**Electric linear actuator for work machines**

**Who and why**
Builders of grounds-care and bulk-handling machines want to move hatches, chutes and mower decks from the driver's seat. They need an electric actuator that pushes and pulls a rod between two pins and stays put without power.

**Performance**
- Push and pull 2,200 N at 18 mm/s or more, over at least 130 mm of travel
- Hold 4,500 N either way with the power off
- Never load the machine's brackets beyond 5,000 N when something jams
- The driver may keep the switch pressed at either end; it must drive off again
- Worn drive parts must not drop the load
- Free play along the rod: 1 mm at most
- Runs a quarter of the time at full load

**Size and mass**
- Pins no more than 400 mm apart when closed
- No more than 75 mm wide and 150 mm high
- 5 kg at most

**Fits to**
- 12 mm clevis pins (ISO 2341) in forks 26 mm wide, with cheeks of 14 mm radius and the fork's root 18 mm beyond the pin's centre
- The machine's 24 V DC supply, reversed by its switch and fused at 10 A, through a locking 5.5 x 2.5 plug (IEC 60130-10); neither pole may touch the frame

**Environment and service**
- IP44, -20 to +55 °C
- A mechanic changes the motor with hand tools, without soldering

**Business**
- 4,000 a year
- Factory cost: €180 at most
- Made by our gear-drive workshop, which has no electronics line and two fitters for assembly

# The design

## What the loads ask

I design for 2,500 N moving and 5,000 N at rest, a tenth or more above the brief. Stroke is 150 mm. Pulling and pushing count equally, so every joint on the rod's line must carry thrust both ways. The switch may stay pressed at the ends, so overload is a daily event.

## Fitting a motor into 400 mm

| Question | Option | Result |
|---|---|---|
| Motor | In line | The rod's line already takes 363 mm; a 90 mm motor makes 453 |
| | Crosswise, on a worm | 32 below the axis + 27 past the wheel + 90 = 149 mm high, before cap and plug |
| | **Beside the rod** | 131 mm high |
| Screw | Trapezoidal 16 x 4 | About 42% efficient: 2,200 N x 18 mm/s / 0.42 = 94 W; a 48 mm motor gives about 78 W |
| | **Ball screw 16 x 5** | About 90%: 44 W, but it runs back and needs a brake |
| Brake | Magnetic, on the motor | The clutch lies between it and the load: 4,500 N drives back with 3.2 Nm, the clutch's setting |
| | **Load-operated, on the screw** | Holds without gears or clutch |
| Overload | Switches and current sensing | Needs a board, which we can't build, and costs more |
| | **Ball clutch** | No electronics |

The 363 mm between pins is rod end 21, stop 12, travel 150, nuts 60, gap 4.5, brake 42, gearbox 64.5 and rear eye 9.

The screw's 13.3 mm core is stiff enough: even over the full 513 mm between extended pins it buckles at π² x 210,000 x 1,550 / 513² = 12 kN.

## Twelve to one between two tubes

The motor gives 0.25 Nm at 3,000 rpm. One gear pair on a 17-tooth pinion would need a wheel 162 mm across. Two pairs, 17:53 and 17:65 at module 0.8, give 11.9:1. The rod moves at 3,000 / 11.9 x 5 / 60 = 21 mm/s. The axes lie 60.8 mm apart, which leaves 4.8 mm between the two 56 mm tubes.

With drag, the screw takes an estimated 2.4 Nm at rated load, or 0.22 Nm at the motor.

## A brake that the load applies

A cross pin ties a centre hub to the screw. On each side follow a needle thrust bearing, a free brake hub, a bronze disc and a steel plate. A wrap spring grips all three hubs.

- Driven against the load, the spring opens and the bearing rolls.
- When the load drives back, the spring locks the screw to the hub that is pressed on its disc.
- At friction 0.12 the disc holds 0.12 x 2,500 x 10.6 = 3.2 Nm against 1.8 Nm. Both rise with load, so 5,000 N holds too.

The price comes in lowering: the motor drives through the disc, which then makes 3.2 Nm x 26 rad/s = 83 W of heat.

The sleeve round the brake is 0.3 mm longer than the stack, which sets the end play. The protection tube clamps plates and sleeve against the housing.

## Stops that don't jam the brake

Six balls sit in 90° cones in a keyed plate. At 3.2 Nm, about 1.35 times rated load, they climb out and lift the output gear against disc springs.

A stop on the frame would send its force through the brake. At 3,400 N and friction 0.18 the disc holds 6.5 Nm and the load returns 2.4, leaving 4.1 Nm to overcome: more than the clutch passes. So the stop sits on the screw's tip, a polyurethane buffer between brass guides. Its force stays between rod and screw.

## Guiding and catching the rod

Ribs inside the protection tube keep the nut from turning. A bronze safety nut runs on them and reaches back over the ball nut, so side loads bypass the balls. At full stroke it and the front guide span 65 mm. Its inner ridge runs clear in the screw's track and catches the load if the balls are lost.

Sections in the thrust's path at 5,000 N:
- push tube at its threads: 5,000 / 111 mm² = 45 MPa
- safety nut's neck: 5,000 / 114 mm² = 44 MPa
- cross pin, double shear: 5,000 / 39 mm² = 127 MPa
- front brake plate, bending through a notch: 5,000 / π x 9.4 mm / 61 mm³ = 245 MPa, hence hardened steel

Yield is about 210 MPa for 304, 140 for CuSn12 and 490 for hardened and tempered C45; the hardened pin shears above 400.

## Water out, air through

The rod displaces 74 cm³ per stroke. Air passes notches in the brake plates and a hole in the housing to a membrane breather. O-rings seal tubes and cap, and a gasket the cover. The socket sits in a plastic cap, which insulates both poles.

## Materials and processes at 4,000 a year

| Pieces | Material | Process and what it asks |
|---|---|---|
| Housing, cover | A380 | Die cast, machined, powder coated: draft, 3 mm walls. The housing from solid would start as a 1 kg block, mostly cut away; the cost aim rules that out |
| Protection tube | 6063-T6 | Extruded with its ribs, turned, hard anodised; the same section in steel adds 1.7 kg and breaks the mass limit |
| Motor shell | 6063-T6 | Drawn tube, turned, anodised |
| Push tube | Stainless 304 | Drawn tube, threaded, ground and polished for the seal |
| Both eyes | C45 | Turned, cross-reamed, blackened |
| Retaining ring | 11SMnPb30 | Turned, slotted |
| Gears, lay shaft, hubs, clutch plate | 16MnCr5 | Turned, case hardened, ground; gears hobbed, 17 teeth or more |
| Brake plates | C45 | Stamped, hardened, ground |
| Friction discs | Phosphor bronze | Stamped |
| Brake sleeve | S235 | Turned to length |
| Wrap spring | Spring steel | Coiled on edge, smaller than the hubs |
| Safety nut | CuSn12 | Turned, fluted |
| Front guide; tip guides | Acetal; brass | Turned |
| Cap | PA6-GF30 | Moulded with clips for the leads |
| Gasket; buffer | Nitrile; polyurethane | Die cut |

**Bought:** motor with thermal cut-out, ball screw with machined ends and matched nut, bearings, bushes, disc springs, balls, seals, socket, breather and fasteners.

## Order of assembly

1. Press bushes and dowels into the castings.
2. Join the two nuts, run them onto the screw and pin them together, then add the stop, brake and push tube.
3. Put this into the housing; screw the protection tube over it at 30 Nm.
4. Fit front guide, seal, ring and rod end.
5. Screw on the motor from inside the gearbox, then its shell.
6. Solder the leads in the loose cap, push their flags on the motor, turn the cap once to coil them, and secure it.
7. Fit gears and clutch; set the slip against a load cell, with an open jig holding the shafts' rear ends.
8. Fit eye and breather to the cover, close it on its gasket and run every unit under load.

## Check against the brief

| Target | Verdict |
|---|---|
| 2,200 N at 18 mm/s | Met by calculation: 2,500 N at 21 mm/s |
| Travel 130 mm | Met: 150 |
| Hold 4,500 N | The sections above stand 5,000 N; bending of the castings is to be tested, and so is holding under shaking, which needs friction above 0.07 |
| Jam below 5,000 N | Estimated 3,400 N, or 4,100 N in a sudden jam; to be tested |
| Switch held at the ends | Clutch ratchets, and the stop's force bypasses the brake so that the rod can back off; wear, and driving off under full load, to be tested |
| Load not dropped | Safety nut catches it if the balls are lost; to be tested. Open for the wrap spring: if it wears loose or breaks, nothing else locks the screw, so its life must be worked out or a second lock added |
| Play 1 mm | 0.3 in the brake plus the ball nut's own; to be measured |
| Quarter duty | To be tested, for the disc's heat |
| Closed pins 400 mm | Met: 363 |
| 75 x 150 mm | Met: 66 x 131 |
| 5 kg | Met: 4.1 |
| Pins and forks | Met: 12 mm holes; eyes 25 wide in 26, ending 10 past the pin where the root allows 18; 14 mm cheeks clear tube and cover by at least 2 |
| Supply | Plug fits, poles insulated; 4.6 A running. Starting draws about 22 A briefly; fuse to be tested |
| IP44, -20 to +55 °C | To be tested |
| Motor change | Met: leads unplug, screws reached under the cover |
| €180 | Not costed; cast housings and mechanical overload protection serve it |
| Two fitters | 18 a day; not timed |

**Weak spots**
- The brake works between friction 0.07 and 0.18, so the grease must hold no solid lubricants. Whether the greased pair stays in that range from -20 to +55 °C is to be measured; if it doesn't, disc or grease must change.
- A hard jam in mid-stroke does load the brake; backing off is then sure only up to about 0.14. That won't do for a stuck chute, still less for a person caught under a hatch: before release the screw needs a way to be turned by hand from outside, past the clutch, that frees a rod jammed at the brackets' limit of 5,000 N even at friction 0.18. That need is missed: the model has no hand release. At that limit the disc holds 9.5 Nm and the load returns 3.6, so the hand must bring 6 Nm to the screw, and up to 3.2 more if the clutch has to slip. Still to be worked out are where it grips, since the rear eye and its loaded pin close the straight way to the screw's tail, and how its opening is sealed. The pins leave 37 mm of length for it.
- The rod's end has an estimated 0.8 mm of side play each way at full stroke. The pins must be parallel and the rod free of side load.

design.py (build123d, millimetres) builds the pieces and their assembly, and ends with product, the parts list, where each made piece names the folder of its shop programs. Its other words: bodies: what moves as one, the first standing still; joins: how the copies of a body hold; joints: a tree, each at 0 in the pose drawn; flexible: thin and springy; stops: copies that meet at the end of a range; couples: gears, screws, belts and cables; order: each copy with the way it comes from, and how far; show: about six seconds of the product at work; stands: false if it is held, hung or bolted down; mounted: what a wall, door or bench holds; carries: the load of its use; yearly: how many are made in a year; spec: the ratings, loads, sizes and flows of such a product; lead: screwed in along its way; harnesses: wires and cables with their ends, holds and runs, cut to length; fills: oil, gas, sand, potting or vacuum in a vessel, not drawn. Part 1 of 2:

FILE: design.py
"""Electric rod actuator: 24 V motor, two spur stages, ball clutch, wrap-spring brake and a 16 x 5 ball screw."""
from math import acos, atan2, cos, degrees, pi, radians, sin, sqrt, tan

from build123d import *

# Each piece is built along its own Z. A name that ends in _X is a place along the rod, behind the housing's front face.

PLAY, EDGE = 0.05, 0.5  # running fits, on the diameter; broken edges
FINE, RELIEF, UNDERCUT = 1, 2, 0.3  # fine threads: pitch, width of a relief, and its size over an inside thread
STROKE, RATED, STATIC = 150, 2500, 5000  # mm, N moving, N at rest

# Gears
MODULE, PRESSURE_ANGLE, BACKLASH = 0.8, 20, 0.05
PINION_TEETH, WHEEL_TEETH, OUTPUT_TEETH = 17, 53, 65
LAY_H = MODULE * (PINION_TEETH + OUTPUT_TEETH) / 2
MOTOR_H = LAY_H + MODULE * (PINION_TEETH + WHEEL_TEETH) / 2
PINION_X, PINION_L, PINION_HUB_D, PINION_HUB_L, PINION_PIN_D, PINION_PIN_L, PINION_PIN_Z = 5, 14, 11, 5.5, 2, 10, 3
WHEEL_W, LAY_TEETH_W = 7, 17.5
GEAR_BORE, TIGHT = 10, 0.02
KEY_W, KEY_L, CLUTCH_KEY_L, KEY_FLOOR, KEY_ROOF = 3, 6, 12, 3.2, 6.4  # DIN 6885 on a shaft of 10, from the axis

# Gearbox
WIDTH, HEIGHT, CORNER, AXIS_H = 66, 131, 14.5, 32
HOUSING_L, COVER_L = 35, 22
SEAT_L, TUBE_SEAT_D, MOTOR_SEAT_D, SEAT_FACE_D = 10, 61, 63, 60
DRAFT, SEAT_WEB = 1, 18  # the sides taper, and a web fills the vee between the seats
NOTCH_W, NOTCH_DEPTH = 8.5, 2.5
SCREWS = [(y, z) for y in (-27, 27) for z in (-21, 21, 88)]
# Inside of the gearbox
WALL, FRONT_WALL, BACK_WALL, CORE_DRAFT, STOCK = 3, 5, 4.5, 1.5, 0.5
FLOOR_X, SEAT_THREAD, BLEND, CAST_FILLET = 1.5, 54, 2, 0.8
SCREW_D, SCREW_HOLE, COVER_HOLE, SCREW_BOSS, TAP_DRILL, TAP_DEPTH, DRILL_DEPTH = 4, 4.5, 4.8, 8, 3.3, 12, 15
DOWELS, DOWEL_D, DOWEL_L, DOWEL_DEPTH, DOWEL_SLIP = [(-27.5, 56), (27.5, 56)], 4, 12, 6.5, 4.03
BOSS_X, COVER_BOSS_Z = 10, 9
JOURNAL_D, TAIL_D, LAY_JOURNAL_D, BUSH_WALL, BUSH_L, MAIN_BUSH_L = 12, 8, 6, 1, 6, 9
MAIN_SEAT, TAIL_SEAT, LAY_SEAT = (d + 2 * BUSH_WALL for d in (JOURNAL_D, TAIL_D, LAY_JOURNAL_D))
LAY_PLAY = 0.2
LAY_X = BOSS_X + BUSH_WALL + LAY_PLAY
LAY_L = HOUSING_L + COVER_BOSS_Z - BUSH_WALL - LAY_PLAY - LAY_X
EYE_BOSS_D, EYE_BOSS_Z = 25, 31  # no wider than the rear eye, so that a fork's cheeks pass it
EYE_THREAD, EYE_TAP, EYE_POCKET, EYE_PAD_D = 18, 13.5, 15.5, 25
BRACE_W, BRACE_Z = 5, 10  # ribs lead the thrust from the rear eye to the four screws round it
GASKET_T, SQUEEZE, RIM_W = 1, 0.2, 1  # the cover's rim meets the housing when the gasket is squeezed by a fifth
REBATE = GASKET_T * (1 - SQUEEZE)
BREATHER_AT, BREATHER_THREAD, AIR_HOLE_AT, AIR_NOTCH = (-14, 77), 12, (17, 17), 10  # the way out for air that the rod displaces

# Protection tube and rod
TUBE_D, TUBE_FRONT_X, RING_THREAD, RING_SUNK = 56, -272, 42, 2
RING_L, RING_FACE_D, RING_STEP, RING_BORE, RING_SLOT, RING_TURN = 8, 38, 1.5, 29, 3, 70
ROD_D, ROD_X, EYE_L, EYE_HOLE, EYE_HOLE_Z, EYE_CHAMFER = 25, -279, 19, 12, 9, 1  # both eyes take ISO 2341 clevis pins
# Inside of the tubes
TUBE_BORE, RIBS, RIB_R, RIB_D, RIB_FILLET = 40, 4, 24, 12.4, 0.5
RIB_TIPS = 2 * RIB_R - RIB_D
TUBE_REAR_X, NECK_D, CORD = 1, 51, 3.5
MOUTH, MOUTH_ANGLE, MOUTH_R = 2, 20, 1  # each seat's lead-in, ISO 3601-2: its rounded edge opens wider than the greased O-ring
THROAT_D, THROAT_L, THROAT_X = 55.8, 1.5, MOUTH - SEAT_L  # behind it, the tube's ring seals in a plain bore
MOUTH_D, THROAT_CHAMFER = THROAT_D + 2 * MOUTH * tan(radians(MOUTH_ANGLE)), (THROAT_D - SEAT_THREAD) / 2
LAND_D, TUBE_CORD, GROOVE_D, GROOVE_W, GROOVE_X = 55.5, 2, 52.6, 2.65, THROAT_X + THROAT_L / 2
SEAT_GAP, CORD_SUNK, NECK_L = 1, 0.5, 4.5  # the motor shell's ring seals between neck and taper, and shows in the gap
SHOULDER_X = -SEAT_L - SEAT_GAP
NECK_X, RING_X = SHOULDER_X + NECK_L, TUBE_FRONT_X + RING_SUNK + RING_L
ROD_THREAD, ROD_BORE, ROD_RELIEF_D, SPIGOT_L, ROD_TAP = 22, 21, 20.5, 12, 14
GUIDE_SEAT, GUIDE_BORE, GUIDE_L, SEAL_D, SEAL_L = 41, 25.15, 16, 33, 5

# Brake: the load presses a hub on its disc, and the spring locks the screw to that hub when it would run back
BRAKE_SEAT, PLATE_D, PLATE_BORE, PLATE_T, SLEEVE_D, SLEEVE_BORE = 45, 44.6, 13, 3.7, 44.8, 37
HUB_D, DRUM_L, FLANGE_D, HUB_L, HUB_GAP, LEAD_IN, CROSS_PIN_D = 32, 10, 35, 11, 0.15, 0.3, 5
NEEDLE_D, NEEDLE_T, END_PLAY = 26, 4, 0.3
# Greased bronze on ground steel: the rated load is held from a friction of 0.07 and lowered up to 0.18
DISC_D, DISC_BORE, DISC_T = 28, 12.2, 1
GREASE_SLOTS, GREASE_SLOT_R, GREASE_SLOT_L, GREASE_SLOT_W = 6, 10, 3, 1.5
RECESS_D, RECESS_L = NEEDLE_D + 2 * EDGE, NEEDLE_T - HUB_GAP
# Flat wire, wound on edge, bridges the gaps between the hubs; it grips 15 Nm and drags 0.07
WIRE_W, WIRE_H, COILS, COIL_PITCH, COIL_BORE = 1, 1.8, 28, 1.02, 31.6
WRAP_L = COILS * COIL_PITCH + WIRE_W
SLEEVE_L = DRUM_L + 2 * (HUB_GAP + HUB_L + DISC_T) + END_PLAY
BRAKE_X = FLOOR_X - PLATE_T - SLEEVE_L / 2
BRAKE_FRONT_X = FLOOR_X - 2 * PLATE_T - SLEEVE_L

# End stop: a buffer between two loose guides on the screw's tip, which the safety nut meets going out and the rod eye coming in.
# Its force stays between rod and screw and passes the brake by, so the rod backs off freely
TIP_D, TIP_PLAY, TIP_GUIDE_D, TIP_GUIDE_L = 8, 0.1, 20.6, 3.5
BUFFER_D, BUFFER_BORE, BUFFER_T = 18.5, 8.2, 5  # 92 Shore A: it gives 0.8 before the clutch slips
STOP_L = 2 * TIP_GUIDE_L + BUFFER_T
STOP_HEAD_D, STOP_HEAD_L, STOP_THREAD, STOP_THREAD_L = 13, 5.5, 6, 11  # ISO 7379
TIP_TAP, TIP_DRILL, TIP_DRILL_L, HEAD_ROOM_D, HEAD_ROOM_L = 13, 5, 16, 14, 7.5

# Ball screw and nuts
SPINDLE_D, LEAD, NUT_BALL, BALL_CIRCLE, TRACK_CHAMFER = 16, 5, IN / 8, 16.6, 1.5
FLANK_R, ARCH = 1.7, 0.065  # a gothic arch: each flank's centre lies off the ball's by ARCH both ways, for contact at 45 degrees
NUT_D, NUT_L, NOSE_THREAD, NOSE_PITCH, NOSE_L = 32.5, 30, 26, 1.5, 12
SAFETY_D, SAFETY_L, NOSE_ROOM, FLUTE_D = 39.7, 18, 14, 13
SKIRT_L, SKIRT_BORE = 28, 32.8  # the safety nut reaches back over the ball nut, and keeps side loads off it
SAFETY_BORE, RIDGE_D, RIDGE_W = 16.6, 14.6, 1
LOCK_D, LOCK_L, LOCK_DOG, LOCK_TIP_R, LOCK_Z, LOCK_TURN = 4, 8, 2.5, 11.2, 6, 45  # a set screw pins the two nuts together
TRACK_REAR_X, TRACK_FRONT_X = -42, ROD_X + SPIGOT_L + STOP_L
SAFETY_X = TRACK_FRONT_X + STROKE + SPIGOT_L + SAFETY_L
NUT_X = SAFETY_X + NUT_L
SET_THREAD_X, TAIL_X, END_X = 35, 42, 50
PUSH_L = SAFETY_X - SAFETY_L - ROD_X

# Clutch: the keyed plate stays on its shoulder, and the balls lift the gear against the disc springs
BALLS, BALL_D, BALL_R, POCKET_D, POCKET_L = 6, 5, 15, 5.1, 3.5
DETENT_D, DETENT_MOUTH = 2.5, 3.7  # the balls sit in cones of 90 degrees
CLUTCH_X, CLUTCH_D, CLUTCH_L, CLUTCH_HUB_D, CLUTCH_HUB_L, WASHER_T = 12, 38, 13, 18, 7.5, 1
SPRINGS, SPRING_H = 3, 0.98  # 1.15 free; the nut is set for slip at 3.2 Nm with the gears running: 1.35 times the rated load
BALL_X = CLUTCH_X + CLUTCH_L + BALL_D / sqrt(2) - DETENT_MOUTH / 2
WASHER_X = BALL_X + BALL_D / 2 - POCKET_L + WHEEL_W
CLUTCH_KEY_X = CLUTCH_X + CLUTCH_L / 2

# Motor shell, its blue O-ring, and the cap
SHELL_FRONT_X, SET_SCREW_D, SET_SCREW_Z = -104, 3, 8
CAP_D, CAP_L, CAP_RIBS, CAP_RIB_W, CAP_RIB_H, CAP_RIB_L = 47, 12, 100, 0.9, 0.5, 9
# Motor and the inside of its shell
SHELL_BORE, CAP_SEAT, CAP_PLAY, CAP_SPIGOT, CAP_BORE, CAP_WALL, SOCKET_THREAD = 49, 45, 0.25, 14.5, 40, 3, 10
SET_SCREW_L, SET_SCREW_DOG, DOG_HOLE, SET_SCREW_TIP_R = 6, 2, 2.2, 21.2  # the cap is pushed in, and the set screw's dog enters a blind hole in it
CAP_CORD, GLAND_D, GLAND_W, GLAND_X = 2, 47.7, 2.65, SHELL_FRONT_X + 12  # its O-ring lies behind the set screw
MOTOR_D, MOTOR_L, MOTOR_SPIGOT, SHAFT_D = 48, 90, 18, 6
MOTOR_SCREWS = [(-15, MOTOR_H), (15, MOTOR_H)]

# Wiring: each lead runs from a lug of the socket through a clip in the cap, and once round the cap to a tab of the motor
MOTOR_WIRE, MOTOR_AMPS = "AWG18 silicone", 4.6  # the wire bears 16 A, more than the supply's fuse
STUB_L, LOOP_L = 29, 100  # free lengths from lug to clip and from clip to motor; the loop reaches with the cap held 70 off
LOOP_X = SHELL_FRONT_X + 3
SOCKET_L, SOCKET_FLAT, SOCKET_PLAY = 9, 4.3, 0.2  # a flat in a D-hole keeps the plug's collar from turning socket and leads
LUG_Y, LUG_W, LUG_T, LUG_H, LUG_L, LUG_EYE = 2.5, 2.5, 0.6, 2.5, 4, 1.4
TAB_Y, TAB_W, TAB_T, TAB_L, TAB_DETENT = 14, 4.8, 0.8, 7, 1.4  # quick-connect tabs, IEC 61210
CLIP_R, CLIP_TURN, CLIP_Z, CLIP_IN_R, CLIP_W, CLIP_T, CLIP_H = 16, 160, 5, 12.5, 9, 1.5, 7
CLIP_SEAT, CLIP_THROAT = 2.9, 2.5  # the sleeved lead is pressed through the throat and fills the seat
WIRE_EDGE = 0.8  # radius of the edges that a lead slides over

UP = (Align.CENTER, Align.CENTER, Align.MIN)


def rod(d, z0, z1, mode=Mode.ADD):
    """A round step between two heights."""
    with Locations((0, 0, (z0 + z1) / 2)):
        Cylinder(d / 2, abs(z1 - z0), mode=mode)


def bore(d, z0, z1):
    rod(d, z0, z1, Mode.SUBTRACT)


def drafted(d, z0, z1, angle=3, mode=Mode.ADD):
    """A boss or core that is d across at z0 and narrows toward z1."""
    with Locations(Location((0, 0, z0), (0 if z1 > z0 else 180, 0, 0))):
        Cone(d / 2, d / 2 - abs(z1 - z0) * tan(radians(angle)), abs(z1 - z0), align=UP, mode=mode)


def cored(d, z0, z1, angle=3):
    drafted(d, z0, z1, angle, Mode.SUBTRACT)


def mouth(d, z, size, way):
    """A lead-in of 45 degrees on a bore that runs from z up (1) or down (-1)."""
    cored(d + 2 * size, z, z + way * (size + 0.1), 45)


def radial(z, turn):
    """Z outward from the axis, at a height and an angle from X."""
    return Pos(Z=z) * Rot(Z=turn) * Rot(Y=90)


def cross_hole(d, z):
    with Locations(Location((0, 0, z), (0, 90, 0))):
        Hole(d / 2)


def rim(part, d, *heights):
    """The circular edges of one diameter at the given heights."""
    circles = part.edges().filter_by(GeomType.CIRCLE)
    return [e for e in circles for z in heights if abs(2 * e.radius - d) + abs(e.arc_center.Z - z) < 1e-4]


def level(part, z):
    """All edges at one height."""
    return part.edges().filter_by_position(Axis.Z, z - 0.01, z + 0.01)


def half_section(*corners):
    """The face to revolve, from (diameter, height) corners."""
    with BuildSketch(Plane.XZ) as face:
        Polygon(*[(d / 2, z) for d, z in corners], align=None)
    return face.sketch


def tip_diameter(teeth):
    return MODULE * (teeth + 2)


def gear_outline(teeth):
    """Involute teeth, the first on +X."""
    pitch, angle = MODULE * teeth / 2, radians(PRESSURE_ANGLE)
    base, root, tip = pitch * cos(angle), pitch - 1.25 * MODULE, tip_diameter(teeth) / 2
    start, flank = max(base, root - 0.1), []
    for step in range(6):
        r = start + (tip - start) * (step / 5) ** 1.5
        roll = acos(base / r)
        half = (pi * MODULE / 2 - BACKLASH) / (2 * pitch) + tan(angle) - angle - tan(roll) + roll
        flank.append((r * cos(half), r * sin(half)))
    with BuildSketch() as tooth:
        with BuildLine():
            Line((0, 0), flank[0])
            Spline(*flank)
            mirror(about=Plane.XZ)
            ThreePointArc(flank[-1], (tip, 0), (flank[-1][0], -flank[-1][1]))
        make_face()
    with BuildSketch() as gear:
        Circle(root)
        with PolarLocations(0, teeth):
            add(tooth.sketch)
    return gear.sketch


def keyed_bore(length):
    bore(GEAR_BORE, 0, length)
    Box(KEY_ROOF, KEY_W, length, align=(Align.MIN, Align.CENTER, Align.MIN), mode=Mode.SUBTRACT)


def one_turn(section, d):
    """One right-hand turn of the screw's lead, from a section in the XZ plane."""
    with BuildPart() as turn:
        with BuildLine() as path:
            Helix(LEAD, LEAD, d / 2)
        sweep(section, path.line, is_frenet=True)
    return turn.part


def ball_track(r, arch=0):
    with BuildSketch(Plane.XZ) as section:
        with Locations((BALL_CIRCLE / 2 + arch, arch)):
            Circle(r)
        if arch:
            mirror(about=Plane.XZ, mode=Mode.INTERSECT)
    return one_turn(section.sketch, BALL_CIRCLE)


def case_outline(inset=0, boss=0):
    """The gearbox at its joint face; with an inset and a boss, the room inside."""
    with BuildSketch() as outline:
        with Locations((0, HEIGHT / 2 - AXIS_H)):
            RectangleRounded(WIDTH - 2 * inset, HEIGHT - 2 * inset, CORNER - inset)
        if boss:
            with Locations(*SCREWS, *DOWELS):
                Circle(boss / 2, mode=Mode.SUBTRACT)
            offset(amount=-BLEND)
            offset(amount=BLEND)  # blends the bosses into the wall
    return outline.sketch


def housing_casting():
    with BuildPart() as casting:
        joint = Plane.XY.offset(HOUSING_L + STOCK)
        extrude(joint * case_outline(), -HOUSING_L - STOCK, taper=DRAFT)
        extrude(joint * case_outline(WALL, SCREW_BOSS), FRONT_WALL - HOUSING_L - STOCK, taper=CORE_DRAFT, mode=Mode.SUBTRACT)
        for height, d in ((0, MAIN_SEAT), (LAY_H, LAY_SEAT)):
            with Locations((0, height)):
                drafted(d + 2 * WALL, FRONT_WALL, BOSS_X + STOCK)
        fillet(level(casting, FRONT_WALL), CAST_FILLET)
        for height, d in ((0, TUBE_SEAT_D), (MOTOR_H, MOTOR_SEAT_D)):
            with Locations((0, height, -SEAT_L - STOCK)):
                Cone(SEAT_FACE_D / 2, d / 2, SEAT_L + STOCK, align=UP)
        with Locations((0, 0), (0, MOTOR_H)):
            cored(SEAT_THREAD - FINE - STOCK, -SEAT_L - STOCK, FLOOR_X - STOCK)
        fillet(level(casting, FLOOR_X - STOCK), CAST_FILLET)
        fillet(rim(casting, TUBE_SEAT_D, 0) + rim(casting, MOTOR_SEAT_D, 0), CAST_FILLET)
        with BuildSketch(), Locations((0, MOTOR_H / 2)):
            RectangleRounded(SEAT_WEB, 2 * WALL, 1)
        extrude(amount=-SEAT_L - STOCK, taper=3)
        for height, d in ((0, MAIN_SEAT), (MOTOR_H, MOTOR_SPIGOT)):
            with Locations((0, height)):
                cored(d - STOCK, BOSS_X + STOCK, FLOOR_X - STOCK)
        with Locations((0, LAY_H)):
            cored(LAY_SEAT - STOCK, BOSS_X + STOCK, BOSS_X - BUSH_L)
        with Locations(*SCREWS, *DOWELS):
            cored(TAP_DRILL - 0.1, HOUSING_L + STOCK, HOUSING_L - DOWEL_DEPTH)
    return casting.part


def make_housing():
    with BuildPart() as housing:
        add(housing_casting())
        split(bisect_by=Plane.XY.offset(HOUSING_L), keep=Keep.BOTTOM)
        split(bisect_by=Plane.XY.offset(-SEAT_L))
        bore(THROAT_D, -SEAT_L, THROAT_X + THROAT_L)
        for height, d, throat in ((0, MAIN_SEAT, THROAT_L), (MOTOR_H, MOTOR_SPIGOT, 0)):
            with Locations((0, height)):
                bore(SEAT_THREAD, -SEAT_L, FLOOR_X)
                bore(SEAT_THREAD + UNDERCUT, FLOOR_X - RELIEF, FLOOR_X)
                cored(MOUTH_D, -SEAT_L, THROAT_X, MOUTH_ANGLE)
                mouth(SEAT_THREAD, THROAT_X + throat, THROAT_CHAMFER, 1)
                bore(d, FLOOR_X, BOSS_X)
        into_throat = min(rim(housing, THROAT_D, THROAT_X), key=lambda edge: edge.arc_center.Y)
        fillet([*rim(housing, MOUTH_D, -SEAT_L), into_throat], MOUTH_R)
        for height, d in ((0, MAIN_SEAT), (LAY_H, LAY_SEAT)):
            with Locations((0, height)):
                bore(d + 2 * WALL, BOSS_X, BOSS_X + STOCK)
                bore(d, BOSS_X - BUSH_L, BOSS_X)
                mouth(d, BOSS_X, EDGE, -1)
        with Locations(*MOTOR_SCREWS, AIR_HOLE_AT):
            bore(SCREW_HOLE, FLOOR_X, FRONT_WALL)
        with Locations(*SCREWS):
            bore(SCREW_D, HOUSING_L - TAP_DEPTH, HOUSING_L)
            bore(TAP_DRILL, HOUSING_L - DRILL_DEPTH, HOUSING_L)
        with Locations(*DOWELS):
            bore(DOWEL_D - TIGHT, HOUSING_L - DOWEL_DEPTH, HOUSING_L)
    return housing.part


def cover_casting():
    inside, pocket = COVER_L - BACK_WALL, EYE_BOSS_Z - EYE_POCKET + STOCK
    with BuildPart() as casting:
        joint = Plane.XY.offset(-STOCK)
        extrude(joint * case_outline(), COVER_L + STOCK, taper=DRAFT)
        extrude(joint * case_outline(WALL, SCREW_BOSS + 1), inside + STOCK, taper=CORE_DRAFT, mode=Mode.SUBTRACT)
        drafted(EYE_PAD_D, inside, pocket - WALL, 5)
        for height, d in ((0, TAIL_SEAT), (LAY_H, LAY_SEAT)):
            with Locations((0, height)):
                drafted(d + 2 * WALL, inside, COVER_BOSS_Z - STOCK)
        with Locations(BREATHER_AT):
            drafted(BREATHER_THREAD + 2 * WALL, inside, inside - WALL, 5)
        with BuildSketch(Plane.XY.offset(inside)):
            for at in SCREWS[:2]:
                SlotCenterPoint((0, 0), at, BRACE_W)
        extrude(amount=BRACE_Z - inside, taper=3)
        fillet(casting.edges(Select.NEW) + level(casting, inside), CAST_FILLET)
        drafted(EYE_BOSS_D, COVER_L, EYE_BOSS_Z + STOCK)
        fillet(rim(casting, EYE_BOSS_D, COVER_L), 2)
        cored(EYE_THREAD - FINE - STOCK, EYE_BOSS_Z + STOCK, pocket)
        fillet(level(casting, pocket), CAST_FILLET)
        for height, d in ((0, TAIL_SEAT), (LAY_H, LAY_SEAT)):
            with Locations((0, height)):
                cored(d - STOCK, COVER_BOSS_Z - STOCK, COVER_BOSS_Z + BUSH_L - STOCK)
        fillet(level(casting, COVER_BOSS_Z + BUSH_L - STOCK), CAST_FILLET)
        with BuildSketch(Plane.XY.offset(COVER_L)):
            for y, z in SCREWS:
                past_corner = z - min(max(z, CORNER - AXIS_H), HEIGHT - AXIS_H - CORNER)
                outward = degrees(atan2(past_corner, y - (WIDTH / 2 - CORNER) * y / abs(y)))
                with Locations(Location((y, z), outward)):
                    SlotCenterPoint((NOTCH_W, 0), (0, 0), NOTCH_W)
        extrude(amount=-NOTCH_DEPTH, taper=5, mode=Mode.SUBTRACT)
        with Locations(*SCREWS):
            cored(COVER_HOLE - STOCK, -STOCK, COVER_L - NOTCH_DEPTH, CORE_DRAFT)
        with Locations(*DOWELS):
            cored(DOWEL_D - STOCK, -STOCK, DOWEL_DEPTH)
    return casting.part


def make_cover():
    with BuildPart() as cover:
        add(cover_casting())
        split(bisect_by=Plane.XY)
        split(bisect_by=Plane.XY.offset(EYE_BOSS_Z), keep=Keep.BOTTOM)
        extrude(case_outline(RIM_W), REBATE, mode=Mode.SUBTRACT)
        bore(EYE_THREAD, EYE_BOSS_Z - EYE_TAP, EYE_BOSS_Z)
        bore(EYE_THREAD - FINE, EYE_BOSS_Z - EYE_POCKET, EYE_BOSS_Z)
        bore(TAIL_SEAT, 0, EYE_BOSS_Z)
        for height, d in ((0, TAIL_SEAT), (LAY_H, LAY_SEAT)):
            with Locations((0, height)):
                bore(2 * TAIL_SEAT, 0, COVER_BOSS_Z)
                bore(d, 0, COVER_BOSS_Z + BUSH_L)
                mouth(d, COVER_BOSS_Z, EDGE, 1)
        with Locations(*SCREWS):
            bore(COVER_HOLE, 0, COVER_L)
        with Locations(BREATHER_AT):
            bore(BREATHER_THREAD, 0, COVER_L)
        with Locations(*DOWELS):
            bore(DOWEL_SLIP, 0, DOWEL_DEPTH)
    return cover.part


def make_gasket():
    with BuildPart() as gasket:
        with BuildSketch():
            add(case_outline(RIM_W + 0.3))
            add(case_outline(WALL + 1.3, SCREW_BOSS + 2), mode=Mode.SUBTRACT)
            with Locations(*SCREWS, *DOWELS):
                Circle(SCREW_HOLE / 2, mode=Mode.SUBTRACT)
        extrude(amount=GASKET_T)
    return gasket.part


def tube_room():  # the ribs keep the nut from turning
    with BuildSketch() as room:
        Circle(TUBE_BORE / 2)
        with PolarLocations(RIB_R, RIBS):
            Circle(RIB_D / 2, mode=Mode.SUBTRACT)
        fillet(room.vertices().sort_by_distance((0, 0, 0))[-2 * RIBS:], RIB_FILLET)
    return room.sketch


def make_protection_tube():
    with BuildPart() as tube:
        rod(TUBE_D, TUBE_FRONT_X, SHOULDER_X)
        rod(LAND_D, SHOULDER_X, GROOVE_X - GROOVE_W / 2)
        rod(GROOVE_D, SHOULDER_X, TUBE_REAR_X)
        rod(SEAT_THREAD, GROOVE_X + GROOVE_W / 2, TUBE_REAR_X)
        chamfer(rim(tube, TUBE_D, TUBE_FRONT_X) + rim(tube, SEAT_THREAD, TUBE_REAR_X), EDGE)
        extrude(tube_room(), TUBE_FRONT_X, both=True, mode=Mode.SUBTRACT)
        bore(BRAKE_SEAT, BRAKE_FRONT_X, TUBE_REAR_X)
        mouth(BRAKE_SEAT, TUBE_REAR_X, MOUTH, -1)  # gathers the brake's plates and sleeve
        bore(GUIDE_SEAT, TUBE_FRONT_X, RING_X + GUIDE_L)
        bore(RING_THREAD, TUBE_FRONT_X, RING_X)
        bore(RING_THREAD + UNDERCUT, RING_X, RING_X + RELIEF)
    return tube.part


def make_motor_shell():
    with BuildPart() as shell:
        rod(TUBE_D, SHELL_FRONT_X, SHOULDER_X)
        rod(NECK_D, SHOULDER_X, NECK_X)
        rod(SEAT_THREAD, NECK_X, FLOOR_X)
        chamfer(rim(shell, TUBE_D, SHELL_FRONT_X, SHOULDER_X) + rim(shell, SEAT_THREAD, FLOOR_X), EDGE)
        bore(CAP_SEAT, SHELL_FRONT_X, FLOOR_X)
        mouth(CAP_SEAT, SHELL_FRONT_X, EDGE, 1)  # the leads lie on this edge while the cap is off
        bore(GLAND_D, GLAND_X - GLAND_W / 2, GLAND_X + GLAND_W / 2)
        bore(SHELL_BORE, SHELL_FRONT_X + CAP_SPIGOT, FLOOR_X)
        with Locations(radial(SHELL_FRONT_X + SET_SCREW_Z, 180)):
            bore(SET_SCREW_D, 0, TUBE_D)
    return shell.part


def lead_clip():  # a slotted rib between the cap's floor and wall, clear of the nut's spanner
    floor = CAP_L - CAP_WALL
    with BuildPart() as clip:
        with BuildSketch(Plane.XY.offset(floor)), Locations((CLIP_IN_R + CLIP_W / 2, 0)):
            RectangleRounded(CLIP_W, CLIP_T, EDGE)
        extrude(amount=-CLIP_H, taper=DRAFT)
        with BuildSketch(Plane.XZ), Locations((CLIP_R, CLIP_Z)):
            Circle(CLIP_SEAT / 2)
            Rectangle(CLIP_THROAT, CLIP_H, align=(Align.CENTER, Align.MAX))
        extrude(amount=CLIP_T, both=True, mode=Mode.SUBTRACT)
        fillet(level(clip, floor - CLIP_H).sort_by(lambda edge: abs(edge.center().X - CLIP_R))[:2], WIRE_EDGE)
    return clip.part


def d_section(play=0):
    """The socket's thread with its flat."""
    with BuildSketch() as section:
        Circle((SOCKET_THREAD + play) / 2)
        split(bisect_by=Plane.XZ.offset(SOCKET_FLAT + play / 2), keep=Keep.BOTTOM)
    return section.sketch


def cap_moulding():
    with BuildPart() as cap:
        drafted(CAP_D, 0, CAP_L, DRAFT)
        fillet(cap.edges().sort_by(Axis.Z)[-1], 0.8)
        with BuildSketch(), PolarLocations(CAP_D / 2, CAP_RIBS, 180 / CAP_RIBS):
            Rectangle(2 * CAP_RIB_H, CAP_RIB_W)
        extrude(amount=CAP_RIB_L, taper=DRAFT)
        drafted(CAP_SEAT - CAP_PLAY, 0, -CAP_SPIGOT, 0.6)
        chamfer(cap.edges().sort_by(Axis.Z)[0], 0.8)
        cored(CAP_BORE, -CAP_SPIGOT, CAP_L - CAP_WALL, DRAFT)
        fillet(cap.edges(Select.LAST).sort_by(Axis.Z)[-1], 1)
        fillet(rim(cap, CAP_BORE, -CAP_SPIGOT), WIRE_EDGE)
        extrude(d_section(SOCKET_PLAY), CAP_L, mode=Mode.SUBTRACT)
        with PolarLocations(0, 2, CLIP_TURN):
            add(lead_clip())
        fillet(cap.edges(Select.NEW), EDGE)
    return cap.part


def make_cap():
    with BuildPart() as cap:
        add(cap_moulding())
        with Locations(radial(-SET_SCREW_Z, 180)):
            bore(DOG_HOLE, SET_SCREW_TIP_R, CAP_D)
    return cap.part


def threaded_eye(d):
    with BuildPart() as eye:
        rod(ROD_D, 0, EYE_L)
        rod(d - 1.5 * FINE, -RELIEF, 0)
        rod(d, -SPIGOT_L, -RELIEF)
        chamfer(rim(eye, ROD_D, EYE_L) + rim(eye, d, -SPIGOT_L), EYE_CHAMFER)
        cross_hole(EYE_HOLE, EYE_HOLE_Z)
    return eye.part


def make_eye():
    with BuildPart() as eye:
        add(threaded_eye(ROD_THREAD))
        bore(HEAD_ROOM_D, -SPIGOT_L, HEAD_ROOM_L - SPIGOT_L)  # clears the stop screw's head
    return eye.part


def make_rear_eye():
    return threaded_eye(EYE_THREAD)


def make_push_tube():
    with BuildPart() as tube:
        rod(ROD_D, 0, PUSH_L)
        chamfer(rim(tube, ROD_D, 0, PUSH_L), EDGE)
        bore(ROD_BORE, 0, PUSH_L)
        bore(ROD_THREAD, 0, ROD_TAP)
        bore(ROD_THREAD, PUSH_L - ROD_TAP, PUSH_L)
    return tube.part


def make_retaining_ring():
    with BuildPart() as ring:
        rod(RING_THREAD, 0, RING_L - RING_STEP)
        rod(RING_FACE_D, 0, RING_L)
        chamfer(rim(ring, RING_THREAD, 0, RING_L - RING_STEP), EDGE)
        bore(RING_BORE, 0, RING_L)
        bore(SEAL_D, 0, SEAL_L)
        with Locations((0, 0, RING_L - RING_STEP)):
            Box(RING_THREAD, RING_SLOT, RING_STEP, align=UP, mode=Mode.SUBTRACT)
    return ring.part


def make_front_guide():
    with BuildPart() as guide:
        add(make_ring(GUIDE_SEAT - PLAY, GUIDE_BORE, GUIDE_L))
        chamfer(guide.edges().filter_by(GeomType.CIRCLE), EDGE)
    return guide.part


def make_tip_guide():
    with BuildPart() as guide:
        add(make_ring(TIP_GUIDE_D, TIP_D + TIP_PLAY, TIP_GUIDE_L))
        chamfer(rim(guide, TIP_GUIDE_D, 0, TIP_GUIDE_L), LEAD_IN)
    return guide.part


def make_safety_nut():  # its ridge runs clear in the ball track
    end = SAFETY_L + SPIGOT_L
    with BuildSketch(Plane.XZ) as gap, Locations((SAFETY_BORE / 2, LEAD / 2)):
        Rectangle(2, LEAD - RIDGE_W, align=(Align.MAX, Align.CENTER))
    with BuildPart() as nut:
        rod(SAFETY_D, -SKIRT_L, SAFETY_L)
        rod(ROD_RELIEF_D, SAFETY_L, SAFETY_L + RELIEF)
        rod(ROD_THREAD, SAFETY_L + RELIEF, end)
        chamfer(rim(nut, SAFETY_D, -SKIRT_L, SAFETY_L) + rim(nut, ROD_THREAD, end), EDGE)
        bore(SKIRT_BORE, -SKIRT_L, 0)
        bore(RIDGE_D, 0, end)
        bore(NOSE_THREAD, 0, NOSE_ROOM)
        bore(NOSE_THREAD + UNDERCUT, NOSE_ROOM - 2 * RELIEF, NOSE_ROOM)
        with Locations(*[(0, 0, z) for z in range(2 * LEAD, end, LEAD)]):
            add(one_turn(gap.sketch, SAFETY_BORE), mode=Mode.SUBTRACT)
        with PolarLocations(RIB_R, RIBS):
            bore(FLUTE_D, -SKIRT_L, SAFETY_L)
        with Locations(radial(LOCK_Z, LOCK_TURN)):
            bore(LOCK_D, 0, SAFETY_D)
    return nut.part


def make_ring(d, hole, length):
    with BuildPart() as ring:
        rod(d, 0, length)
        bore(hole, 0, length)
    return ring.part


def make_buffer():
    return make_ring(BUFFER_D, BUFFER_BORE, BUFFER_T)


def make_brake_plate():
    with BuildPart() as plate:
        add(make_ring(PLATE_D, PLATE_BORE, PLATE_T))
        with PolarLocations(PLATE_D / 2, 3, 45):
            bore(AIR_NOTCH, 0, PLATE_T)
    return plate.part


def make_brake_sleeve():
    return make_ring(SLEEVE_D, SLEEVE_BORE, SLEEVE_L)


def make_friction_disc():  # its slots hold grease
    with BuildPart() as disc:
        add(make_ring(DISC_D, DISC_BORE, DISC_T))
        with BuildSketch(), PolarLocations(GREASE_SLOT_R, GREASE_SLOTS):
            SlotCenterToCenter(GREASE_SLOT_L, GREASE_SLOT_W)
        extrude(amount=DISC_T, mode=Mode.SUBTRACT)
    return disc.part


def make_centre_hub():
    with BuildPart() as hub:
        add(make_ring(HUB_D, JOURNAL_D, DRUM_L))
        chamfer(rim(hub, HUB_D, 0, DRUM_L), LEAD_IN)
        cross_hole(CROSS_PIN_D, DRUM_L / 2)
    return hub.part


def make_brake_hub():  # its flange keeps the wrap spring in the middle
    with BuildPart() as hub:
        rod(HUB_D, 0, DRUM_L)
        rod(FLANGE_D, DRUM_L, HUB_L)
        bore(JOURNAL_D, 0, HUB_L)
        bore(RECESS_D, 0, RECESS_L)
        fillet(rim(hub, RECESS_D, RECESS_L) + rim(hub, HUB_D, DRUM_L), EDGE)
        chamfer(rim(hub, HUB_D, 0), LEAD_IN)
    return hub.part


def make_wrap_spring():  # close right-hand coils at their free size, 0.2 into the hubs
    r = (COIL_BORE + WIRE_H) / 2
    with BuildPart() as spring:
        with BuildLine():
            Helix(COIL_PITCH, COILS * COIL_PITCH, r, center=(0, 0, WIRE_W / 2))
        with BuildSketch(Plane.XZ), Locations((r, WIRE_W / 2)):
            Rectangle(WIRE_H + PLAY, WIRE_W)  # the wire, with the coils' run-out
        sweep(is_frenet=True)
    return spring.part


def make_motor_pinion():
    with BuildPart() as pinion:
        extrude(Plane.XY.offset(PINION_HUB_L) * gear_outline(PINION_TEETH), PINION_L - PINION_HUB_L)
        rod(PINION_HUB_D, 0, PINION_HUB_L)
        bore(SHAFT_D, 0, PINION_L)
        cross_hole(PINION_PIN_D, PINION_PIN_Z)
    return pinion.part


def make_lay_shaft():
    with BuildPart() as shaft:
        extrude(Plane.XY.offset(WHEEL_W) * gear_outline(PINION_TEETH), LAY_TEETH_W)
        rod(GEAR_BORE + TIGHT, 0, WHEEL_W)
        rod(GEAR_BORE, WHEEL_W, LAY_L)
        rod(LAY_JOURNAL_D - PLAY, -BUSH_L, LAY_L + BUSH_L)
        chamfer(rim(shaft, LAY_JOURNAL_D - PLAY, -BUSH_L, LAY_L + BUSH_L), EDGE)
        fillet(rim(shaft, LAY_JOURNAL_D - PLAY, 0, LAY_L) + rim(shaft, GEAR_BORE, WHEEL_W + LAY_TEETH_W), EDGE)
        with Locations((0, 0, 1), (0, 0, WHEEL_W / 2)):
            add(make_key(KEY_L), mode=Mode.SUBTRACT)
    return shaft.part


def make_lay_wheel():
    with BuildPart() as wheel:
        extrude(gear_outline(WHEEL_TEETH), WHEEL_W)
        keyed_bore(WHEEL_W)
    return wheel.part


def make_output_gear():
    with BuildPart() as gear:
        extrude(gear_outline(OUTPUT_TEETH), WHEEL_W)
        bore(GEAR_BORE, 0, WHEEL_W)
        with PolarLocations(BALL_R, BALLS):
            bore(POCKET_D, WHEEL_W - POCKET_L, WHEEL_W)
        fillet(rim(gear, POCKET_D, WHEEL_W - POCKET_L), EDGE)
    return gear.part


def make_clutch_plate():
    with BuildPart() as plate:
        rod(CLUTCH_HUB_D, 0, CLUTCH_HUB_L)
        rod(CLUTCH_D, CLUTCH_HUB_L, CLUTCH_L)
        fillet(rim(plate, CLUTCH_HUB_D, CLUTCH_HUB_L), EDGE)
        keyed_bore(CLUTCH_L)
        with PolarLocations(BALL_R, BALLS):
            bore(DETENT_D, CLUTCH_HUB_L, CLUTCH_L)
            mouth(DETENT_D, CLUTCH_L, (DETENT_MOUTH - DETENT_D) / 2, -1)
    return plate.part


def make_key(length):
    with BuildPart() as key:
        with BuildSketch(Plane.YZ.offset(KEY_FLOOR)):
            SlotOverall(length, KEY_W, rotation=90)
        extrude(amount=KEY_W)
    return key.part


def make_ball_screw():  # rolled, hardened and straightened; its maker machines the ends and matches the nut to it
    with BuildPart() as screw:
        rod(SPINDLE_D, TRACK_FRONT_X, TRACK_REAR_X)
        chamfer(rim(screw, SPINDLE_D, TRACK_FRONT_X, TRACK_REAR_X), TRACK_CHAMFER)
        turns = int((NUT_X - TRACK_FRONT_X) / LEAD) + 2
        with Locations(*[(0, 0, NUT_X - k * LEAD) for k in range(turns)]):
            add(ball_track(FLANK_R, ARCH), mode=Mode.SUBTRACT)
        rod(JOURNAL_D - PLAY, TRACK_REAR_X, CLUTCH_X)
        rod(GEAR_BORE + TIGHT, CLUTCH_X, CLUTCH_X + CLUTCH_L)
        rod(GEAR_BORE - PLAY, CLUTCH_X + CLUTCH_L, SET_THREAD_X)
        rod(GEAR_BORE, SET_THREAD_X, TAIL_X)
        rod(TAIL_D - PLAY, TAIL_X, END_X)
        chamfer(rim(screw, GEAR_BORE, TAIL_X) + rim(screw, TAIL_D - PLAY, END_X), EDGE)
        bore(TIP_DRILL, TRACK_FRONT_X, TRACK_FRONT_X + TIP_DRILL_L)
        bore(STOP_THREAD, TRACK_FRONT_X, TRACK_FRONT_X + TIP_TAP)
        cross_hole(CROSS_PIN_D - TIGHT, BRAKE_X)
        with Locations((0, 0, CLUTCH_KEY_X)):
            add(make_key(CLUTCH_KEY_L), mode=Mode.SUBTRACT)
    return screw.part


def make_ball_nut():  # the row of balls is drawn as one bead
    with BuildPart() as nut:
        rod(NUT_D, 0, NUT_L)
        rod(NOSE_THREAD, NUT_L, NUT_L + NOSE_L)
        bore(BALL_CIRCLE + 0.4, 0, NUT_L + NOSE_L)
        with Locations(*[(0, 0, k * LEAD) for k in (2, 3, 4)]):
            add(ball_track(NUT_BALL / 2))
        with Locations(radial(NUT_L + LOCK_Z, LOCK_TURN)):
            bore(LOCK_DOG, LOCK_TIP_R, NUT_D)  # drilled through the safety nut, once its ridge is set clear in the track
    return nut.part


def make_motor():  # ordered with suppression capacitors inside, a closed rear end and a red dot at the plus tab
    with BuildPart() as motor:
        rod(MOTOR_D, -MOTOR_L, 0)
        rod(MOTOR_SPIGOT - PLAY, 0, 3)
        bore(SHAFT_D + PLAY, -MOTOR_L + 5, 3)
        with Locations(*[(y, 0) for y, _ in MOTOR_SCREWS]):
            bore(SCREW_D, -8, 0)
        with Locations((0, 0, -MOTOR_L - TAB_L / 2)), PolarLocations(TAB_Y, 2):
            Box(TAB_T, TAB_W, TAB_L)
        cross_hole(TAB_DETENT, -MOTOR_L - TAB_L / 2)
    return motor.part


def make_motor_shaft():
    with BuildPart() as shaft:
        rod(SHAFT_D - 0.01, -MOTOR_L + 5, PINION_X + PINION_L - FLOOR_X)
        cross_hole(PINION_PIN_D, PINION_X + PINION_PIN_Z - FLOOR_X)
    return shaft.part


def make_socket():  # takes a locking 5.5 x 2.5 plug, IEC 60130-10
    with BuildPart() as socket:
        rod(12.5, 0, 1)
        rod(11, 1, 8)
        chamfer(rim(socket, 11, 8), EDGE)
        with Locations(*[(0, 0, z) for z in range(2, 7)]):
            Torus(11 / 2, 0.3, mode=Mode.SUBTRACT)  # the thread for the plug's collar, drawn as rings
        extrude(d_section(), -SOCKET_L)
        bore(5.8, -2, 8)
        rod(2.5, -2, 5)
        with Locations((0, 0, -SOCKET_L - LUG_H)), PolarLocations(LUG_Y, 2):  # the solder lugs are bent over to opposite sides
            Box(LUG_W, LUG_L, LUG_T)
            bore(LUG_EYE, -LUG_T, LUG_T)
            with Locations((0, (LUG_T - LUG_L) / 2)):
                Box(LUG_W, LUG_T, LUG_H, align=UP)
    return socket.part


def hexagon(across_flats, z0, z1, mode=Mode.ADD):
    with BuildSketch(Plane.XY.offset(z0)) as face:
        RegularPolygon(across_flats / 2, 6, major_radius=False)
    extrude(face.sketch, z1 - z0, mode=mode)


def make_breather():
    with BuildPart() as breather:
        rod(17, 18, 22)
        fillet(rim(breather, 17, 22), 2)
        hexagon(16, 0, 18)
        rod(BREATHER_THREAD, -8, 0)
        bore(6, -8, 16)
        cross_hole(2, 6)
    return breather.part


def make_nut():
    with BuildPart() as nut:
        hexagon(16, 0, 5)
        bore(10, 0, 5)
    return nut.part


def make_cap_screw(length):
    with BuildPart() as screw:
        rod(7, 0, 4)
        chamfer(rim(screw, 7, 4), 0.4)
        rod(SCREW_D, -length, 0)
        hexagon(3, 1.8, 4, Mode.SUBTRACT)
    return screw.part


def make_set_screw(d, length, dog):  # stands on its dog point
    with BuildPart() as screw:
        rod(dog, 0, d / 2)
        rod(d, d / 2, length)
        hexagon(d / 2, length - d / 2, length, Mode.SUBTRACT)
    return screw.part


def make_stop_screw():
    top = STOP_L + STOP_HEAD_L
    with BuildPart() as screw:
        rod(STOP_THREAD, -STOP_THREAD_L, 0)
        rod(TIP_D, 0, STOP_L)
        rod(STOP_HEAD_D, STOP_L, top)
        hexagon(4, top - 3.3, top, Mode.SUBTRACT)
    return screw.part


def make_pin(d, length):
    with BuildPart() as pin:
        rod(d, 0, length)
        chamfer(rim(pin, d, 0, length), d / 10)
    return pin.part


def make_bush(d, flange, length):
    with BuildPart() as bush:
        rod(flange, 0, BUSH_WALL)
        rod(d + 2 * BUSH_WALL, BUSH_WALL - length, 0)
        Hole(d / 2)
        chamfer(rim(bush, d, BUSH_WALL), EDGE)
    return bush.part


def make_o_ring(hole, cord):
    with BuildPart() as ring:
        Torus((hole + cord) / 2, cord / 2)
    return ring.part


def make_rod_seal():
    with BuildPart() as seal:
        revolve(half_section((ROD_D - 1, 0), (SEAL_D, 0), (SEAL_D, SEAL_L), (RING_BORE - 1, SEAL_L),
                             (ROD_D + 1, RING_L), (ROD_D - 1, RING_L), (ROD_D + 1, SEAL_L - 1)), Axis.Z)
    return seal.part


def make_disc_spring():
    with BuildPart() as spring:
        revolve(half_section((20, 0), (20, 0.5), (10.2, SPRING_H), (10.2, SPRING_H - 0.5)), Axis.Z)
    return spring.part


def make_ball():
    with BuildPart() as ball:
        Sphere(BALL_D / 2)
    return ball.part


def rearward(x, y=0, h=0):
    """Z toward the rear, h above the rod's axis."""
    return Pos(x, y, AXIS_H + h) * Plane.YZ.location


def forward(x, y=0, h=0):
    return rearward(x, y, h) * Rot(X=180)


def on_shaft(x, h):
    """As rearward, turned with the keyway and the first tooth upward."""
    return rearward(x, h=h) * Rot(Z=90)


def on_screw(x, flipped=False):
    return on_shaft(x, 0) * Rot(X=180 * flipped)


def brake_sides(distance):
    return forward(BRAKE_X - distance), rearward(BRAKE_X + distance)

if __name__ == "__main__":
    tip_guide, lay_bush, disc_spring = make_tip_guide(), make_bush(LAY_JOURNAL_D, 12, BUSH_L), make_disc_spring()
    set_screw, lock_screw = make_set_screw(SET_SCREW_D, SET_SCREW_L, SET_SCREW_DOG), make_set_screw(LOCK_D, LOCK_L, LOCK_DOG)
    stack_x = WASHER_X + WASHER_T
    assembly = Compound(children=[
        rearward(0) * make_housing(),  # Housing-1
        rearward(HOUSING_L + (REBATE - GASKET_T) / 2) * make_gasket(),  # Gasket-1
        rearward(HOUSING_L) * make_cover(),  # Cover-1
        *[rearward(HOUSING_L + COVER_L - NOTCH_DEPTH, *at) * make_cap_screw(30) for at in SCREWS],  # Cover screw
        *[rearward(HOUSING_L - DOWEL_L / 2, *at) * make_pin(DOWEL_D, DOWEL_L) for at in DOWELS],  # Dowel
        rearward(HOUSING_L + COVER_L, *BREATHER_AT) * make_breather(),  # Breather-1
        rearward(HOUSING_L + EYE_BOSS_Z) * make_rear_eye(),  # Rear eye-1
        rearward(BOSS_X) * make_bush(JOURNAL_D, 20, MAIN_BUSH_L),  # Main bush-1
        forward(HOUSING_L + COVER_BOSS_Z) * make_bush(TAIL_D, 15, BUSH_L),  # Tail bush-1
        rearward(BOSS_X, h=LAY_H) * lay_bush,  # Lay bush-1
        forward(HOUSING_L + COVER_BOSS_Z, h=LAY_H) * lay_bush,  # Lay bush-2
        rearward(0) * make_protection_tube(),  # Protection tube-1
        rearward(GROOVE_X) * make_o_ring(52, TUBE_CORD),  # Tube O-ring-1
        rearward(RING_X) * make_front_guide(),  # Front guide-1
        forward(RING_X) * make_rod_seal(),  # Rod seal-1
        forward(RING_X) * Rot(Z=-RING_TURN) * make_retaining_ring(),  # Retaining ring-1
        rearward(FLOOR_X, h=MOTOR_H) * make_motor(),  # Motor-1
        on_shaft(FLOOR_X, MOTOR_H) * make_motor_shaft(),  # Motor shaft-1
        *[rearward(FRONT_WALL, *at) * make_cap_screw(10) for at in MOTOR_SCREWS],  # Motor screw
        rearward(0, h=MOTOR_H) * make_motor_shell(),  # Motor shell-1
        rearward(CORD_SUNK - SEAT_L, h=MOTOR_H) * make_o_ring(NECK_D, CORD),  # Shell O-ring-1
        rearward(GLAND_X, h=MOTOR_H) * make_o_ring(44, CAP_CORD),  # Cap O-ring-1
        forward(SHELL_FRONT_X, h=MOTOR_H) * make_cap(),  # Cap-1
        rearward(SHELL_FRONT_X, h=MOTOR_H) * radial(SET_SCREW_Z, 180) * Pos(Z=SET_SCREW_TIP_R) * set_screw,  # Set screw-1
        forward(SHELL_FRONT_X - CAP_L, h=MOTOR_H) * make_socket(),  # Socket-1
        rearward(SHELL_FRONT_X - CAP_L + CAP_WALL, h=MOTOR_H) * make_nut(),  # Socket nut-1
        on_shaft(PINION_X, MOTOR_H) * make_motor_pinion(),  # Motor pinion-1
        Pos(PINION_X + PINION_PIN_Z, 0, AXIS_H + MOTOR_H - PINION_PIN_L / 2) * make_pin(PINION_PIN_D, PINION_PIN_L),  # Spring pin-1
        on_shaft(LAY_X, LAY_H) * make_lay_shaft(),  # Lay shaft-1
        on_shaft(LAY_X, LAY_H) * make_lay_wheel(),  # Lay wheel-1
        on_shaft(LAY_X + WHEEL_W / 2, LAY_H) * make_key(KEY_L),  # Key-1
        on_screw(0) * make_ball_screw(),  # Ball screw-1
        on_screw(WASHER_X, True) * make_output_gear(),  # Output gear-1
        on_screw(WASHER_X) * make_ring(24, GEAR_BORE, WASHER_T),  # Thrust washer-1
        *[on_screw(BALL_X) * at * make_ball() for at in PolarLocations(BALL_R, BALLS)],  # Clutch ball
        on_screw(CLUTCH_X) * make_clutch_plate(),  # Clutch plate-1
        on_screw(CLUTCH_KEY_X) * make_key(CLUTCH_KEY_L),  # Clutch key-1
        *[on_screw(stack_x + (k + k % 2) * SPRING_H, k % 2) * disc_spring for k in range(SPRINGS)],  # Disc spring
        on_screw(stack_x + SPRINGS * SPRING_H) * make_nut(),  # Clutch nut-1
        on_screw(BRAKE_X - DRUM_L / 2) * make_centre_hub(),  # Centre hub-1
        Pos(BRAKE_X, 0, AXIS_H - 15) * make_pin(CROSS_PIN_D, 30),  # Cross pin-1
        *[side * make_ring(NEEDLE_D, JOURNAL_D, NEEDLE_T) for side in brake_sides(DRUM_L / 2)],  # Thrust bearing
        *[side * make_brake_hub() for side in brake_sides(DRUM_L / 2 + HUB_GAP)],  # Brake hub
        *[side * make_friction_disc() for side in brake_sides(DRUM_L / 2 + HUB_GAP + HUB_L)],  # Friction disc
        *[side * make_brake_plate() for side in brake_sides(SLEEVE_L / 2)],  # Brake plate
        rearward(BRAKE_X - WRAP_L / 2) * make_wrap_spring(),  # Wrap spring-1
        rearward(BRAKE_X - SLEEVE_L / 2) * make_brake_sleeve(),  # Brake sleeve-1
        forward(TRACK_FRONT_X) * tip_guide,  # Tip guide-1
        forward(TRACK_FRONT_X - TIP_GUIDE_L) * make_buffer(),  # Buffer-1
        rearward(TRACK_FRONT_X - STOP_L) * tip_guide,  # Tip guide-2
        forward(TRACK_FRONT_X) * make_stop_screw(),  # Stop screw-1
        on_screw(NUT_X, True) * make_ball_nut(),  # Ball nut-1
        on_screw(SAFETY_X, True) * make_safety_nut(),  # Safety nut-1
        on_screw(SAFETY_X, True) * radial(LOCK_Z, LOCK_TURN) * Pos(Z=LOCK_TIP_R) * lock_screw,  # Lock screw-1
        rearward(ROD_X) * make_push_tube(),  # Push tube-1
        forward(ROD_X) * make_eye(),  # Eye-1
    ])

REAR, FRONT, ABOVE, NEAR = [1, 0, 0], [-1, 0, 0], [0, 0, 1], [0, -1, 0]


def made(folder, material, finish, *threads):
    return {"folder": folder, "material": material, "finish": finish, "threads": threads}


def thread(male, d, pitch, z0, z1, at=(0, 0)):
    return {"male": male, "d": d, "pitch": pitch, "from": [*at, z0], "to": [*at, z1]}


def put(way, travel, *copies):
    return {"put": copies, "from": way, "travel": travel}


def in_turn(way, travel, *copies):
    return [put(way, travel, copy) for copy in copies]


def group(name, first, *steps):
    return {"group": name, "steps": [{"put": first}, *steps]}


def copies(name, count):
    return [f"{name}-{k + 1}" for k in range(count)]


def in_cap(x, r, turn):
    """A point r from the motor's axis; turn runs from +y, anticlockwise as seen from the front."""
    return [x, r * cos(radians(turn)), AXIS_H + MOTOR_H - r * sin(radians(turn))]


def round_cap(turn):
    """The way round the motor's axis at that angle."""
    return [0, -sin(radians(turn)), -cos(radians(turn))]


def motor_lead(net, colour, contact, lug):
    """Soldered in the loose cap, with heat-shrink from over the lug through the clip; the motor's end is a crimped, fully insulated flag."""
    lug_x, clip_x, tab_x = SHELL_FRONT_X - CAP_L + SOCKET_L + LUG_H, SHELL_FRONT_X - CLIP_Z, FLOOR_X - MOTOR_L - TAB_L / 2
    clip, tab = lug + CLIP_TURN, lug + 180
    loop = [in_cap(LOOP_X, CLIP_R, clip + turn) for turn in range(90, 270, 45)]  # between the other lead's clip and flag
    return {"name": f"Motor lead {colour}", "after": "Socket nut-1",
            "ends": {"socket": {"on": "Socket-1", "by": "solder", "at": in_cap(lug_x, LUG_Y, lug), "out": round_cap(lug)},
                     "motor": {"on": "Motor-1", "by": f"flag {TAB_W}", "at": in_cap(tab_x, TAB_Y, tab), "out": round_cap(tab + 180), "row": REAR,
                               "keyed": "by colour: the red lead goes to the tab with the red dot"}},
            "holds": {"clip": {"by": "Cap-1", "at": in_cap(clip_x, CLIP_R, clip), "along": round_cap(clip)}},
            "runs": [{"via": ["socket", STUB_L, "clip"], "cover": "shrink"}, ["clip", LOOP_L, *loop, "motor"]],
            "wires": [[net, f"socket.{contact}", f"motor.{net}", f"{MOTOR_WIRE} {colour}", MOTOR_AMPS]]}


CASE_STEEL, FREE_STEEL = "case-hardening steel 16MnCr5", "free-cutting steel 11SMnPb30"
MOTOR_TRAVEL = 360 * STROKE / LEAD * WHEEL_TEETH * OUTPUT_TEETH / PINION_TEETH**2

product = {
    "name": "Electric linear actuator",
    "yearly": 4000,
    "pieces": {
        "Housing": made("housing", "aluminium A380", "#262626 paint",
                        *[thread(False, SEAT_THREAD, FINE, THROAT_X + throat + THROAT_CHAMFER, FLOOR_X - RELIEF, (0, h))
                          for h, throat in ((0, THROAT_L), (MOTOR_H, 0))]),
        "Cover": made("cover", "aluminium A380", "#262626 paint", thread(False, EYE_THREAD, FINE, EYE_BOSS_Z, EYE_BOSS_Z - EYE_TAP)),
        "Gasket": made("gasket", "rubber NBR", "black rubber"),
        "Protection tube": made("protection_tube", "aluminium 6063-T6", "#1c1c1e anodised",
                                thread(True, SEAT_THREAD, FINE, TUBE_REAR_X, GROOVE_X + GROOVE_W / 2),
                                thread(False, RING_THREAD, FINE, TUBE_FRONT_X, RING_X)),
        "Motor shell": made("motor_shell", "aluminium 6063-T6", "#1c1c1e anodised", thread(True, SEAT_THREAD, FINE, FLOOR_X, NECK_X)),
        "Cap": made("cap", "PA6-GF30", "black plastic"),
        "Rear eye": made("rear_eye", "steel C45", "blackened steel", thread(True, EYE_THREAD, FINE, -SPIGOT_L, -RELIEF)),
        "Eye": made("eye", "steel C45", "blackened steel", thread(True, ROD_THREAD, FINE, -SPIGOT_L, -RELIEF)),
        "Push tube": made("push_tube", "stainless steel 304", "stainless steel",
                          thread(False, ROD_THREAD, FINE, 0, ROD_TAP), thread(False, ROD_THREAD, FINE, PUSH_L, PUSH_L - ROD_TAP)),
        "Retaining ring": made("retaining_ring", FREE_STEEL, "blackened steel", thread(True, RING_THREAD, FINE, 0, RING_L - RING_STEP)),
        "Front guide": made("front_guide", "acetal (POM)", "black plastic"),
        "Tip guide": made("tip_guide", "brass C360", "brass"),
